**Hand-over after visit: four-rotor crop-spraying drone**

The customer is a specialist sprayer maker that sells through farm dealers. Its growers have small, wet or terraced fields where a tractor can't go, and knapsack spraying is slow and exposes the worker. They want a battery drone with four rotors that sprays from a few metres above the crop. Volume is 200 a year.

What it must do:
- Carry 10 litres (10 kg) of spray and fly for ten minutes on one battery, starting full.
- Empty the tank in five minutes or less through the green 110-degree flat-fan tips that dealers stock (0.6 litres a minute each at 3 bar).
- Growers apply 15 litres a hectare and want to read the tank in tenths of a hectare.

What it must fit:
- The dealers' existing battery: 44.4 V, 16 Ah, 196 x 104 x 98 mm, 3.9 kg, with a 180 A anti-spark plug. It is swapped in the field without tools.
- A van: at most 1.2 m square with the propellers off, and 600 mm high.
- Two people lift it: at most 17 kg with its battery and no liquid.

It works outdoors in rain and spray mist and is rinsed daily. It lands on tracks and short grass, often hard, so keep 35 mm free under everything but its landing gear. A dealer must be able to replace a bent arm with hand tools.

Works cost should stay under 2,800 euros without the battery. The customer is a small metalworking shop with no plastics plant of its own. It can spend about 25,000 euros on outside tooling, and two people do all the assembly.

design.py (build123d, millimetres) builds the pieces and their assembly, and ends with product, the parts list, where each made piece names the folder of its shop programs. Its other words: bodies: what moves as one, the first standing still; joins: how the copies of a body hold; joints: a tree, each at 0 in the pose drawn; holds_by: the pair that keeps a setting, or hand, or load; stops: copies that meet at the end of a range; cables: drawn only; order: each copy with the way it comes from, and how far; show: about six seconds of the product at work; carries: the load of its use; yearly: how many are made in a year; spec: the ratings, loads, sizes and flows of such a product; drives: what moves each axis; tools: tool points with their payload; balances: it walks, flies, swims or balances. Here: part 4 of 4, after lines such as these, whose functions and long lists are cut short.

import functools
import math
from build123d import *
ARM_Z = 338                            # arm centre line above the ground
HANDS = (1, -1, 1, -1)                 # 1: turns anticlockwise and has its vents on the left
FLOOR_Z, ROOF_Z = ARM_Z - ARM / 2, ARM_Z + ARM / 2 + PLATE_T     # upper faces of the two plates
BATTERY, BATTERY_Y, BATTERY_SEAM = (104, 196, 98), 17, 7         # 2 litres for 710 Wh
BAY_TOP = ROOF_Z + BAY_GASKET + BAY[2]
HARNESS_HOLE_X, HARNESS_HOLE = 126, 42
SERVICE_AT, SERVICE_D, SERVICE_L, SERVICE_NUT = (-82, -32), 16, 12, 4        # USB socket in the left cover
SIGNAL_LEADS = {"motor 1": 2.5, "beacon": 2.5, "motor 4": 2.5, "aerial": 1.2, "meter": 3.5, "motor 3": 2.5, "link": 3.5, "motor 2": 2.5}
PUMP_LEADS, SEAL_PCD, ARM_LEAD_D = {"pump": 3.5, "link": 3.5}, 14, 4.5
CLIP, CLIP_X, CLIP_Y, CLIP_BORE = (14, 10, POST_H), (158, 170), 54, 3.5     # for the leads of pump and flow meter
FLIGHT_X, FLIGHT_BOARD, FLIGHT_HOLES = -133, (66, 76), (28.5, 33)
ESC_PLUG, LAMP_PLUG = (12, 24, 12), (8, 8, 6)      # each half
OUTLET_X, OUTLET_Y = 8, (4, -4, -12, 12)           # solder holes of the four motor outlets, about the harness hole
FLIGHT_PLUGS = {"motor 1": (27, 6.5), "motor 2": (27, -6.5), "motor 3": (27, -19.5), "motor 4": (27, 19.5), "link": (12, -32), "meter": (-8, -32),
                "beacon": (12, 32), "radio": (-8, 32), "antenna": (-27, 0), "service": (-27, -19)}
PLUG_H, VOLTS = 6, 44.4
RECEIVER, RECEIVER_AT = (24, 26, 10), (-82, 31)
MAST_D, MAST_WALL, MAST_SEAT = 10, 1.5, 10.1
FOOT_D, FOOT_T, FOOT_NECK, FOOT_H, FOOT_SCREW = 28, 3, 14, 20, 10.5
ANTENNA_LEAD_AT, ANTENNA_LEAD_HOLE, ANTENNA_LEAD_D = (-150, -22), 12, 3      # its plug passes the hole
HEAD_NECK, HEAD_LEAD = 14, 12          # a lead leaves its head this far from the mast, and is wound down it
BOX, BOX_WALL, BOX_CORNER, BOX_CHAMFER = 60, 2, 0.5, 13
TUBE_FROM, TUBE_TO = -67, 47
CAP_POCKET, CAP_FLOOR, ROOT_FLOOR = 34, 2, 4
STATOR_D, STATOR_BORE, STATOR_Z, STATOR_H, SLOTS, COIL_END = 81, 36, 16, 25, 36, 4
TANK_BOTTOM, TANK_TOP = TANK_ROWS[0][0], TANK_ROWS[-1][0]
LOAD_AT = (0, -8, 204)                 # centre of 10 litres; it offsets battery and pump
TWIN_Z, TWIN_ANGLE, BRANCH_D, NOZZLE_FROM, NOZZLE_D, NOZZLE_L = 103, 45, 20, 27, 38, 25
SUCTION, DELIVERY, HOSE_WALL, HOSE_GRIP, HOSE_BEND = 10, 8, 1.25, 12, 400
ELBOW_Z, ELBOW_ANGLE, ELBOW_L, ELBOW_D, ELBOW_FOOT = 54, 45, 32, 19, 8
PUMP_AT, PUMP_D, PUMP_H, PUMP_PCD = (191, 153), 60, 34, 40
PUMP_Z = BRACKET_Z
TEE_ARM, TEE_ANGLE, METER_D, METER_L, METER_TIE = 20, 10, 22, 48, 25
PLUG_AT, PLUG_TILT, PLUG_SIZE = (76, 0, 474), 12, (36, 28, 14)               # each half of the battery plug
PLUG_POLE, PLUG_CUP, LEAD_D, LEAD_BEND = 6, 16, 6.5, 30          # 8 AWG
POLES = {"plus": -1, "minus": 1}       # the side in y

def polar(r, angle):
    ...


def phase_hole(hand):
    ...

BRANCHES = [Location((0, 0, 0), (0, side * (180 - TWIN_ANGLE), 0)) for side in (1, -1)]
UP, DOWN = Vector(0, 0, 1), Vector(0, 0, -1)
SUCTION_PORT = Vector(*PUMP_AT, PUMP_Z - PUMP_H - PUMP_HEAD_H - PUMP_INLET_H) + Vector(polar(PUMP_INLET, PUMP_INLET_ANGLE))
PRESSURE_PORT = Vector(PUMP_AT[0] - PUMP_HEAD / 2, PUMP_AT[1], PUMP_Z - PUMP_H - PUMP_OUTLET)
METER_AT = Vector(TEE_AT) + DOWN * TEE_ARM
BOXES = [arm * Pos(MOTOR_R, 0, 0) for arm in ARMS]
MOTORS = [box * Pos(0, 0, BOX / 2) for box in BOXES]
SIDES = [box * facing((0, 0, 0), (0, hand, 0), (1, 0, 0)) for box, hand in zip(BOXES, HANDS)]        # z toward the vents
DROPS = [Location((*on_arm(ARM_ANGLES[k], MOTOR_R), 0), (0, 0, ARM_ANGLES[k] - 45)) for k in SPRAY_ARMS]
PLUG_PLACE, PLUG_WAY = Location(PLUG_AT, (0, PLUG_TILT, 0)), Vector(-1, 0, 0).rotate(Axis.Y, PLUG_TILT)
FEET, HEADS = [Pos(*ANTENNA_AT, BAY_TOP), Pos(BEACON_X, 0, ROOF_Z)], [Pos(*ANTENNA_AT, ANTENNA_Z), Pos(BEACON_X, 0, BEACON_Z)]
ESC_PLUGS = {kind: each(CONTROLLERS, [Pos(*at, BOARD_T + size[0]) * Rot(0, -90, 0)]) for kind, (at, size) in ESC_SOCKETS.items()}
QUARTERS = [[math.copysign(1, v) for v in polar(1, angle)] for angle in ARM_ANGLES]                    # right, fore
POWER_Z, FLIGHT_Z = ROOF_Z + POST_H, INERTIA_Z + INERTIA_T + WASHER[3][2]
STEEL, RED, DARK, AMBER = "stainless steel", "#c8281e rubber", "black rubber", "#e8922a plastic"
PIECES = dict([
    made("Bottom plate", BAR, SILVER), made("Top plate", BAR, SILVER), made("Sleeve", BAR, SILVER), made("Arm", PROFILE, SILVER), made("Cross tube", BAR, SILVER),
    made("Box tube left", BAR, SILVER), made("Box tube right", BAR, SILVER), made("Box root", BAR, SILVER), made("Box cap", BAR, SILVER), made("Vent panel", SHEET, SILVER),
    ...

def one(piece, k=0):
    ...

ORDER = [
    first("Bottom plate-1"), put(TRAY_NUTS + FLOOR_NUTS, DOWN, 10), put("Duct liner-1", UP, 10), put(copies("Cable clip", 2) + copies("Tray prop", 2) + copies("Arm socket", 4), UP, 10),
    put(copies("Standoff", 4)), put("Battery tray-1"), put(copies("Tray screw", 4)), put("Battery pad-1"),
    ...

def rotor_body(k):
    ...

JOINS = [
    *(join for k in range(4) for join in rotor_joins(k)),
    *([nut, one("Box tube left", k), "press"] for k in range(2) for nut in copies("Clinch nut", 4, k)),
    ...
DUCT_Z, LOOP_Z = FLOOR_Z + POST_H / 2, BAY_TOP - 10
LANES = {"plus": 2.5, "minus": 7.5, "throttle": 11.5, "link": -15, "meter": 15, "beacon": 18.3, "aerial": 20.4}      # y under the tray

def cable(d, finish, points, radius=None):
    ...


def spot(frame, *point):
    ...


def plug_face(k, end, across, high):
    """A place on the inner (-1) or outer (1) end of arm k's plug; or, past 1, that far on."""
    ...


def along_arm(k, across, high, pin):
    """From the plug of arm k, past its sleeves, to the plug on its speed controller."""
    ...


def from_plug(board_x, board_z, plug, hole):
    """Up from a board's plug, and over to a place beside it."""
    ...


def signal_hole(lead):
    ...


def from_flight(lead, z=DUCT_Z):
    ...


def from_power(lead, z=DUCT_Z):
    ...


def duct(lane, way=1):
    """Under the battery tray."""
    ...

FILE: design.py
def rotor_cables(k):
    right, fore = QUARTERS[k]
    for (pole, side), finish in zip(POLES.items(), (RED, DARK)):
        x, y, across = HARNESS_HOLE_X + side * OUTLET_X, OUTLET_Y[k], -4 * side
        end, lane = plug_face(k, -1, across, -2.5), fore * LANES[pole]
        way = [(x, y, ARM_Z - 8 + 3 * side), (end[0], y, ARM_Z - 6)] if right > 0 else [(x, y, DUCT_Z), duct(lane, -1)[0], (end[0], lane, DUCT_Z)]
        yield cable(ARM_LEAD_D, finish, [(x, y, POWER_Z), *way, end])
        yield cable(ARM_LEAD_D, finish, along_arm(k, across, -2.5, -3 * side))
    lead, end, lane = f"motor {k + 1}", plug_face(k, -1, 0, 4), fore * LANES["throttle"]
    way = [*from_flight(lead), duct(lane)[0], (end[0], lane, DUCT_Z)] if right > 0 else [*from_flight(lead, end[2]), (end[0], lane, end[2])]
    yield cable(SIGNAL_LEADS[lead], "white rubber", [*way, end])
    yield cable(SIGNAL_LEADS[lead], "white rubber", along_arm(k, 0, 4, 0))
    for n in (-1, 0, 1):
        x, y, _ = Vector(phase_hole(HANDS[k])) + Vector(polar(2, 120 * n))
        pin = spot(ESC_PLUGS["Phase"][k], ESC_PLUG[0], 7 * n, 0)
        yield cable(3.2, DARK, [spot(MOTORS[k], x, y, STATOR_Z - COIL_END), spot(BOXES[k], x, y, pin.Z - ARM_Z), pin])
    from_lamp = [(TUBE_TO + BOX_CHAMFER - 2 * CAP_FLOOR, 0, 0), (TUBE_TO - 1, 0, 0), (TUBE_TO - 9, 14, -3), (10, 14, -3)]
    yield cable(2, DARK, [*(spot(SIDES[k], *point) for point in from_lamp), *(spot(ESC_PLUGS["Lamp"][k], LAMP_PLUG[0] + up, 0, 0) for up in (10, 0))])


def battery_leads():
    """Each pole from the pack's side to its cup in the plug."""
    for side, finish, high, arch in ((-1, RED, 415, [(-86, -70, 415), (-76, -70, 468), (-10, -50, 476)]), (1, DARK, 402, [(-80, -76, 402), (-68, -78, 452), (-10, -42, 470)])):
        plug = [spot(PLUG_PLACE, x, side * PLUG_POLE, 0) for x in (-PLUG_SIZE[0] - 20, PLUG_CUP - PLUG_SIZE[0])]
        yield cable(LEAD_D, finish, [(-BATTERY[0] / 2, -70, high), *arch, *plug], 30)


def up_mast(k, d, start, quarters, lift=0):
    """Wound up mast k by quarter turns, to the underside of its head."""
    low, high, r = FEET[k].position.Z + FOOT_H + 10, HEADS[k].position.Z - HEAD_NECK - 10, (MAST_D + d + 0.5) / math.sqrt(2)
    x, y, top = HEADS[k].position
    turns = [(*polar(r, start + 90 * n), low + lift + (high - low) * n / quarters) for n in range(quarters + 1)]
    return [(x + u, y + v, z) for u, v, z in (*turns, *((*polar(HEAD_LEAD + lift, start + 90 * quarters + 45), z) for z in (top - 10, top)))]


METER_LEAD, PUMP_LEAD = METER_AT - Vector(METER_D / 2, 0, METER_TIE / 2), Vector(*PUMP_AT, PUMP_Z - PUMP_H / 2) + Vector(polar(PUMP_D / 2, 150))
RECEIVER_TOP, AERIAL_AT = ROOF_Z + RECEIVER[2], (RECEIVER_AT[0] - 6, RECEIVER_AT[1] - 6)
CABLES = [
    *battery_leads(), *(lead for k in range(4) for lead in rotor_cables(k)),
    cable(CLIP_BORE, DARK, [*from_power("pump", ARM_Z - 5), (112, 33, ARM_Z - 5), (CLIP_X[0], 33, DUCT_Z), (CLIP_X[0], 105, DUCT_Z), (156, 150, 296), (148, 176, 274), (148, 178, PUMP_LEAD.Z), PUMP_LEAD]),
    cable(SIGNAL_LEADS["link"], "grey rubber", [*from_flight("link"), *duct(LANES["link"]), *reversed(from_power("link"))]),
    cable(CLIP_BORE, DARK, [*from_flight("meter"), duct(LANES["meter"])[0], (100, LANES["meter"], DUCT_Z), (140, 27, DUCT_Z), (CLIP_X[1], 27, DUCT_Z), (CLIP_X[1], 100, DUCT_Z),
                            (160, 152, 296), (153, 176, 276), (153, METER_LEAD.Y, 240), (153, METER_LEAD.Y, METER_LEAD.Z), METER_LEAD]),
    cable(SIGNAL_LEADS["beacon"], DARK, [*from_flight("beacon"), duct(LANES["beacon"])[0], (170, LANES["beacon"], DUCT_Z), (207, 26, DUCT_Z + 8), (207, 26, ROOF_Z + 10), *up_mast(1, SIGNAL_LEADS["beacon"], 135, 9)]),
    cable(SIGNAL_LEADS["aerial"], DARK, [(*AERIAL_AT, RECEIVER_TOP), (*AERIAL_AT, RECEIVER_TOP + 8), (*signal_hole("aerial"), RECEIVER_TOP + 8), (*signal_hole("aerial"), DUCT_Z),
                                         duct(LANES["aerial"])[0], (170, LANES["aerial"], DUCT_Z), (205, 28, DUCT_Z + 8), (205, 28, ROOF_Z + 12), *up_mast(1, SIGNAL_LEADS["aerial"], 135, 9, 3)]),
    cable(2.5, DARK, [*from_plug(FLIGHT_X, FLIGHT_Z, FLIGHT_PLUGS["radio"], (RECEIVER_AT[0], RECEIVER_AT[1] + 8)), (RECEIVER_AT[0], RECEIVER_AT[1] + 8, RECEIVER_TOP)]),
    # the two leads to the flight cover have a loop, so that it can be lifted and unplugged
    cable(ANTENNA_LEAD_D, DARK, [*from_plug(FLIGHT_X, FLIGHT_Z, FLIGHT_PLUGS["antenna"], (FLIGHT_X + 18, 0)), (FLIGHT_X + 18, ANTENNA_LEAD_AT[1], LOOP_Z - 4), (*ANTENNA_LEAD_AT, LOOP_Z - 4),
                                 (*ANTENNA_LEAD_AT, BAY_TOP + 18), *up_mast(0, ANTENNA_LEAD_D, -45, 5)]),
    cable(2.5, DARK, [*from_plug(FLIGHT_X, FLIGHT_Z, FLIGHT_PLUGS["service"], (FLIGHT_X, -42)), (-104, -42, LOOP_Z - 4), (-98, -38, ROOF_Z + 12), (*SERVICE_AT, ROOF_Z + 12), (*SERVICE_AT, BAY_TOP - SERVICE_L)]),
]
ROTOR_NAMES = [f"rotor {k + 1}" for k in range(4)]
PEAK_THRUST = 120                      # newtons, each rotor


def spin(turns, pump):
    return {**{name: 360 * turns * hand for name, hand in zip(ROTOR_NAMES, HANDS)}, "pump": 360 * pump}


product = {
    "name": "Agricultural spraying quadcopter drone",
    "yearly": 200,                     # a small series
    "pieces": PIECES,
    "bodies": {"frame": ["Bottom plate-1"], **{name: rotor_body(k) for k, name in enumerate(ROTOR_NAMES)}, "pump shaft": ["Pump rotor-1"], "cock": ["Cock plug-1"]},
    "joins": JOINS,
    "joints": [*({"name": name, "type": "hinge", "on": "frame", "moves": name, "at": list(motor.position), "axis": [0, 0, 1]} for name, motor in zip(ROTOR_NAMES, MOTORS)),
               {"name": "pump", "type": "hinge", "on": "frame", "moves": "pump shaft", "at": [*PUMP_AT, PUMP_Z - PUMP_H / 2], "axis": [0, 0, 1]},
               # shut, it lets the pump be taken off while there is liquid in the tank
               {"name": "cock", "type": "hinge", "on": "frame", "moves": "cock", "at": [0, 0, ELBOW_Z], "axis": [0, 0, 1], "range": [0, 90], "holds_by": ["Cock plug-1", "Sump elbow-1"]}],
    "stops": [{"joint": "cock", "at": end, "between": ["Cock plug-1", "Sump elbow-1"]} for end in (0, 90)],
    # A rotor reaches its speed only unloaded; with its propeller it hovers at 2750 rpm and gives its full thrust at 3850
    "drives": [*({"joint": name, "by": [one("Motor stator", k), one("Motor magnet ring", k)], "rated": 3.0, "peak": 5.6, "speed": 4300 * 6} for k, name in enumerate(ROTOR_NAMES)),
               {"joint": "pump", "by": ["Pump motor-1", "Pump rotor-1"], "rated": 0.15, "peak": 0.3, "speed": 3000 * 6}],
    # The payload is the liquid in the tank.
    "tools": [{"on": "Tank-1", "at": list(LOAD_AT), "payload_kg": 10}],
    "balances": True,
    "cables": CABLES,
    "order": ORDER,
    "show": [{"move": spin(1, 0), "seconds": 1.5}, {"light": True, "seconds": 0.5}, {"move": spin(12, 8), "seconds": 4, "steady": True}],
    "carries": [{"on": ["Tank-1"], "newtons": 100}],
    "spec": {"grams": 13600, "volts": VOLTS, "watts": 3300, "run_hours": 0.17, "use": "vehicle, outdoor, wet", "rpm": 2750,
             "loads": [{"on": one("Motor base", k), "newtons": PEAK_THRUST, "way": [0, 0, 1], "at": list(motor.position)} for k, motor in enumerate(MOTORS)],
             "flows": [{"of": "water", "bar": 0.05, "in": [0, 0, TANK_BOTTOM], "out": list(SUCTION_PORT + UP * HOSE_GRIP), "bore": 2, "open": {"cock": 0}, "shut": {"cock": 90}},
                       *({"of": "water", "bar": 3, "in": list(PRESSURE_PORT), "out": list(spot(drop * Pos(0, 0, TWIN_Z) * branch, 0, 0, NOZZLE_FROM + NOZZLE_L)), "bore": 1}
                         for drop in DROPS for branch in BRANCHES)]},
}
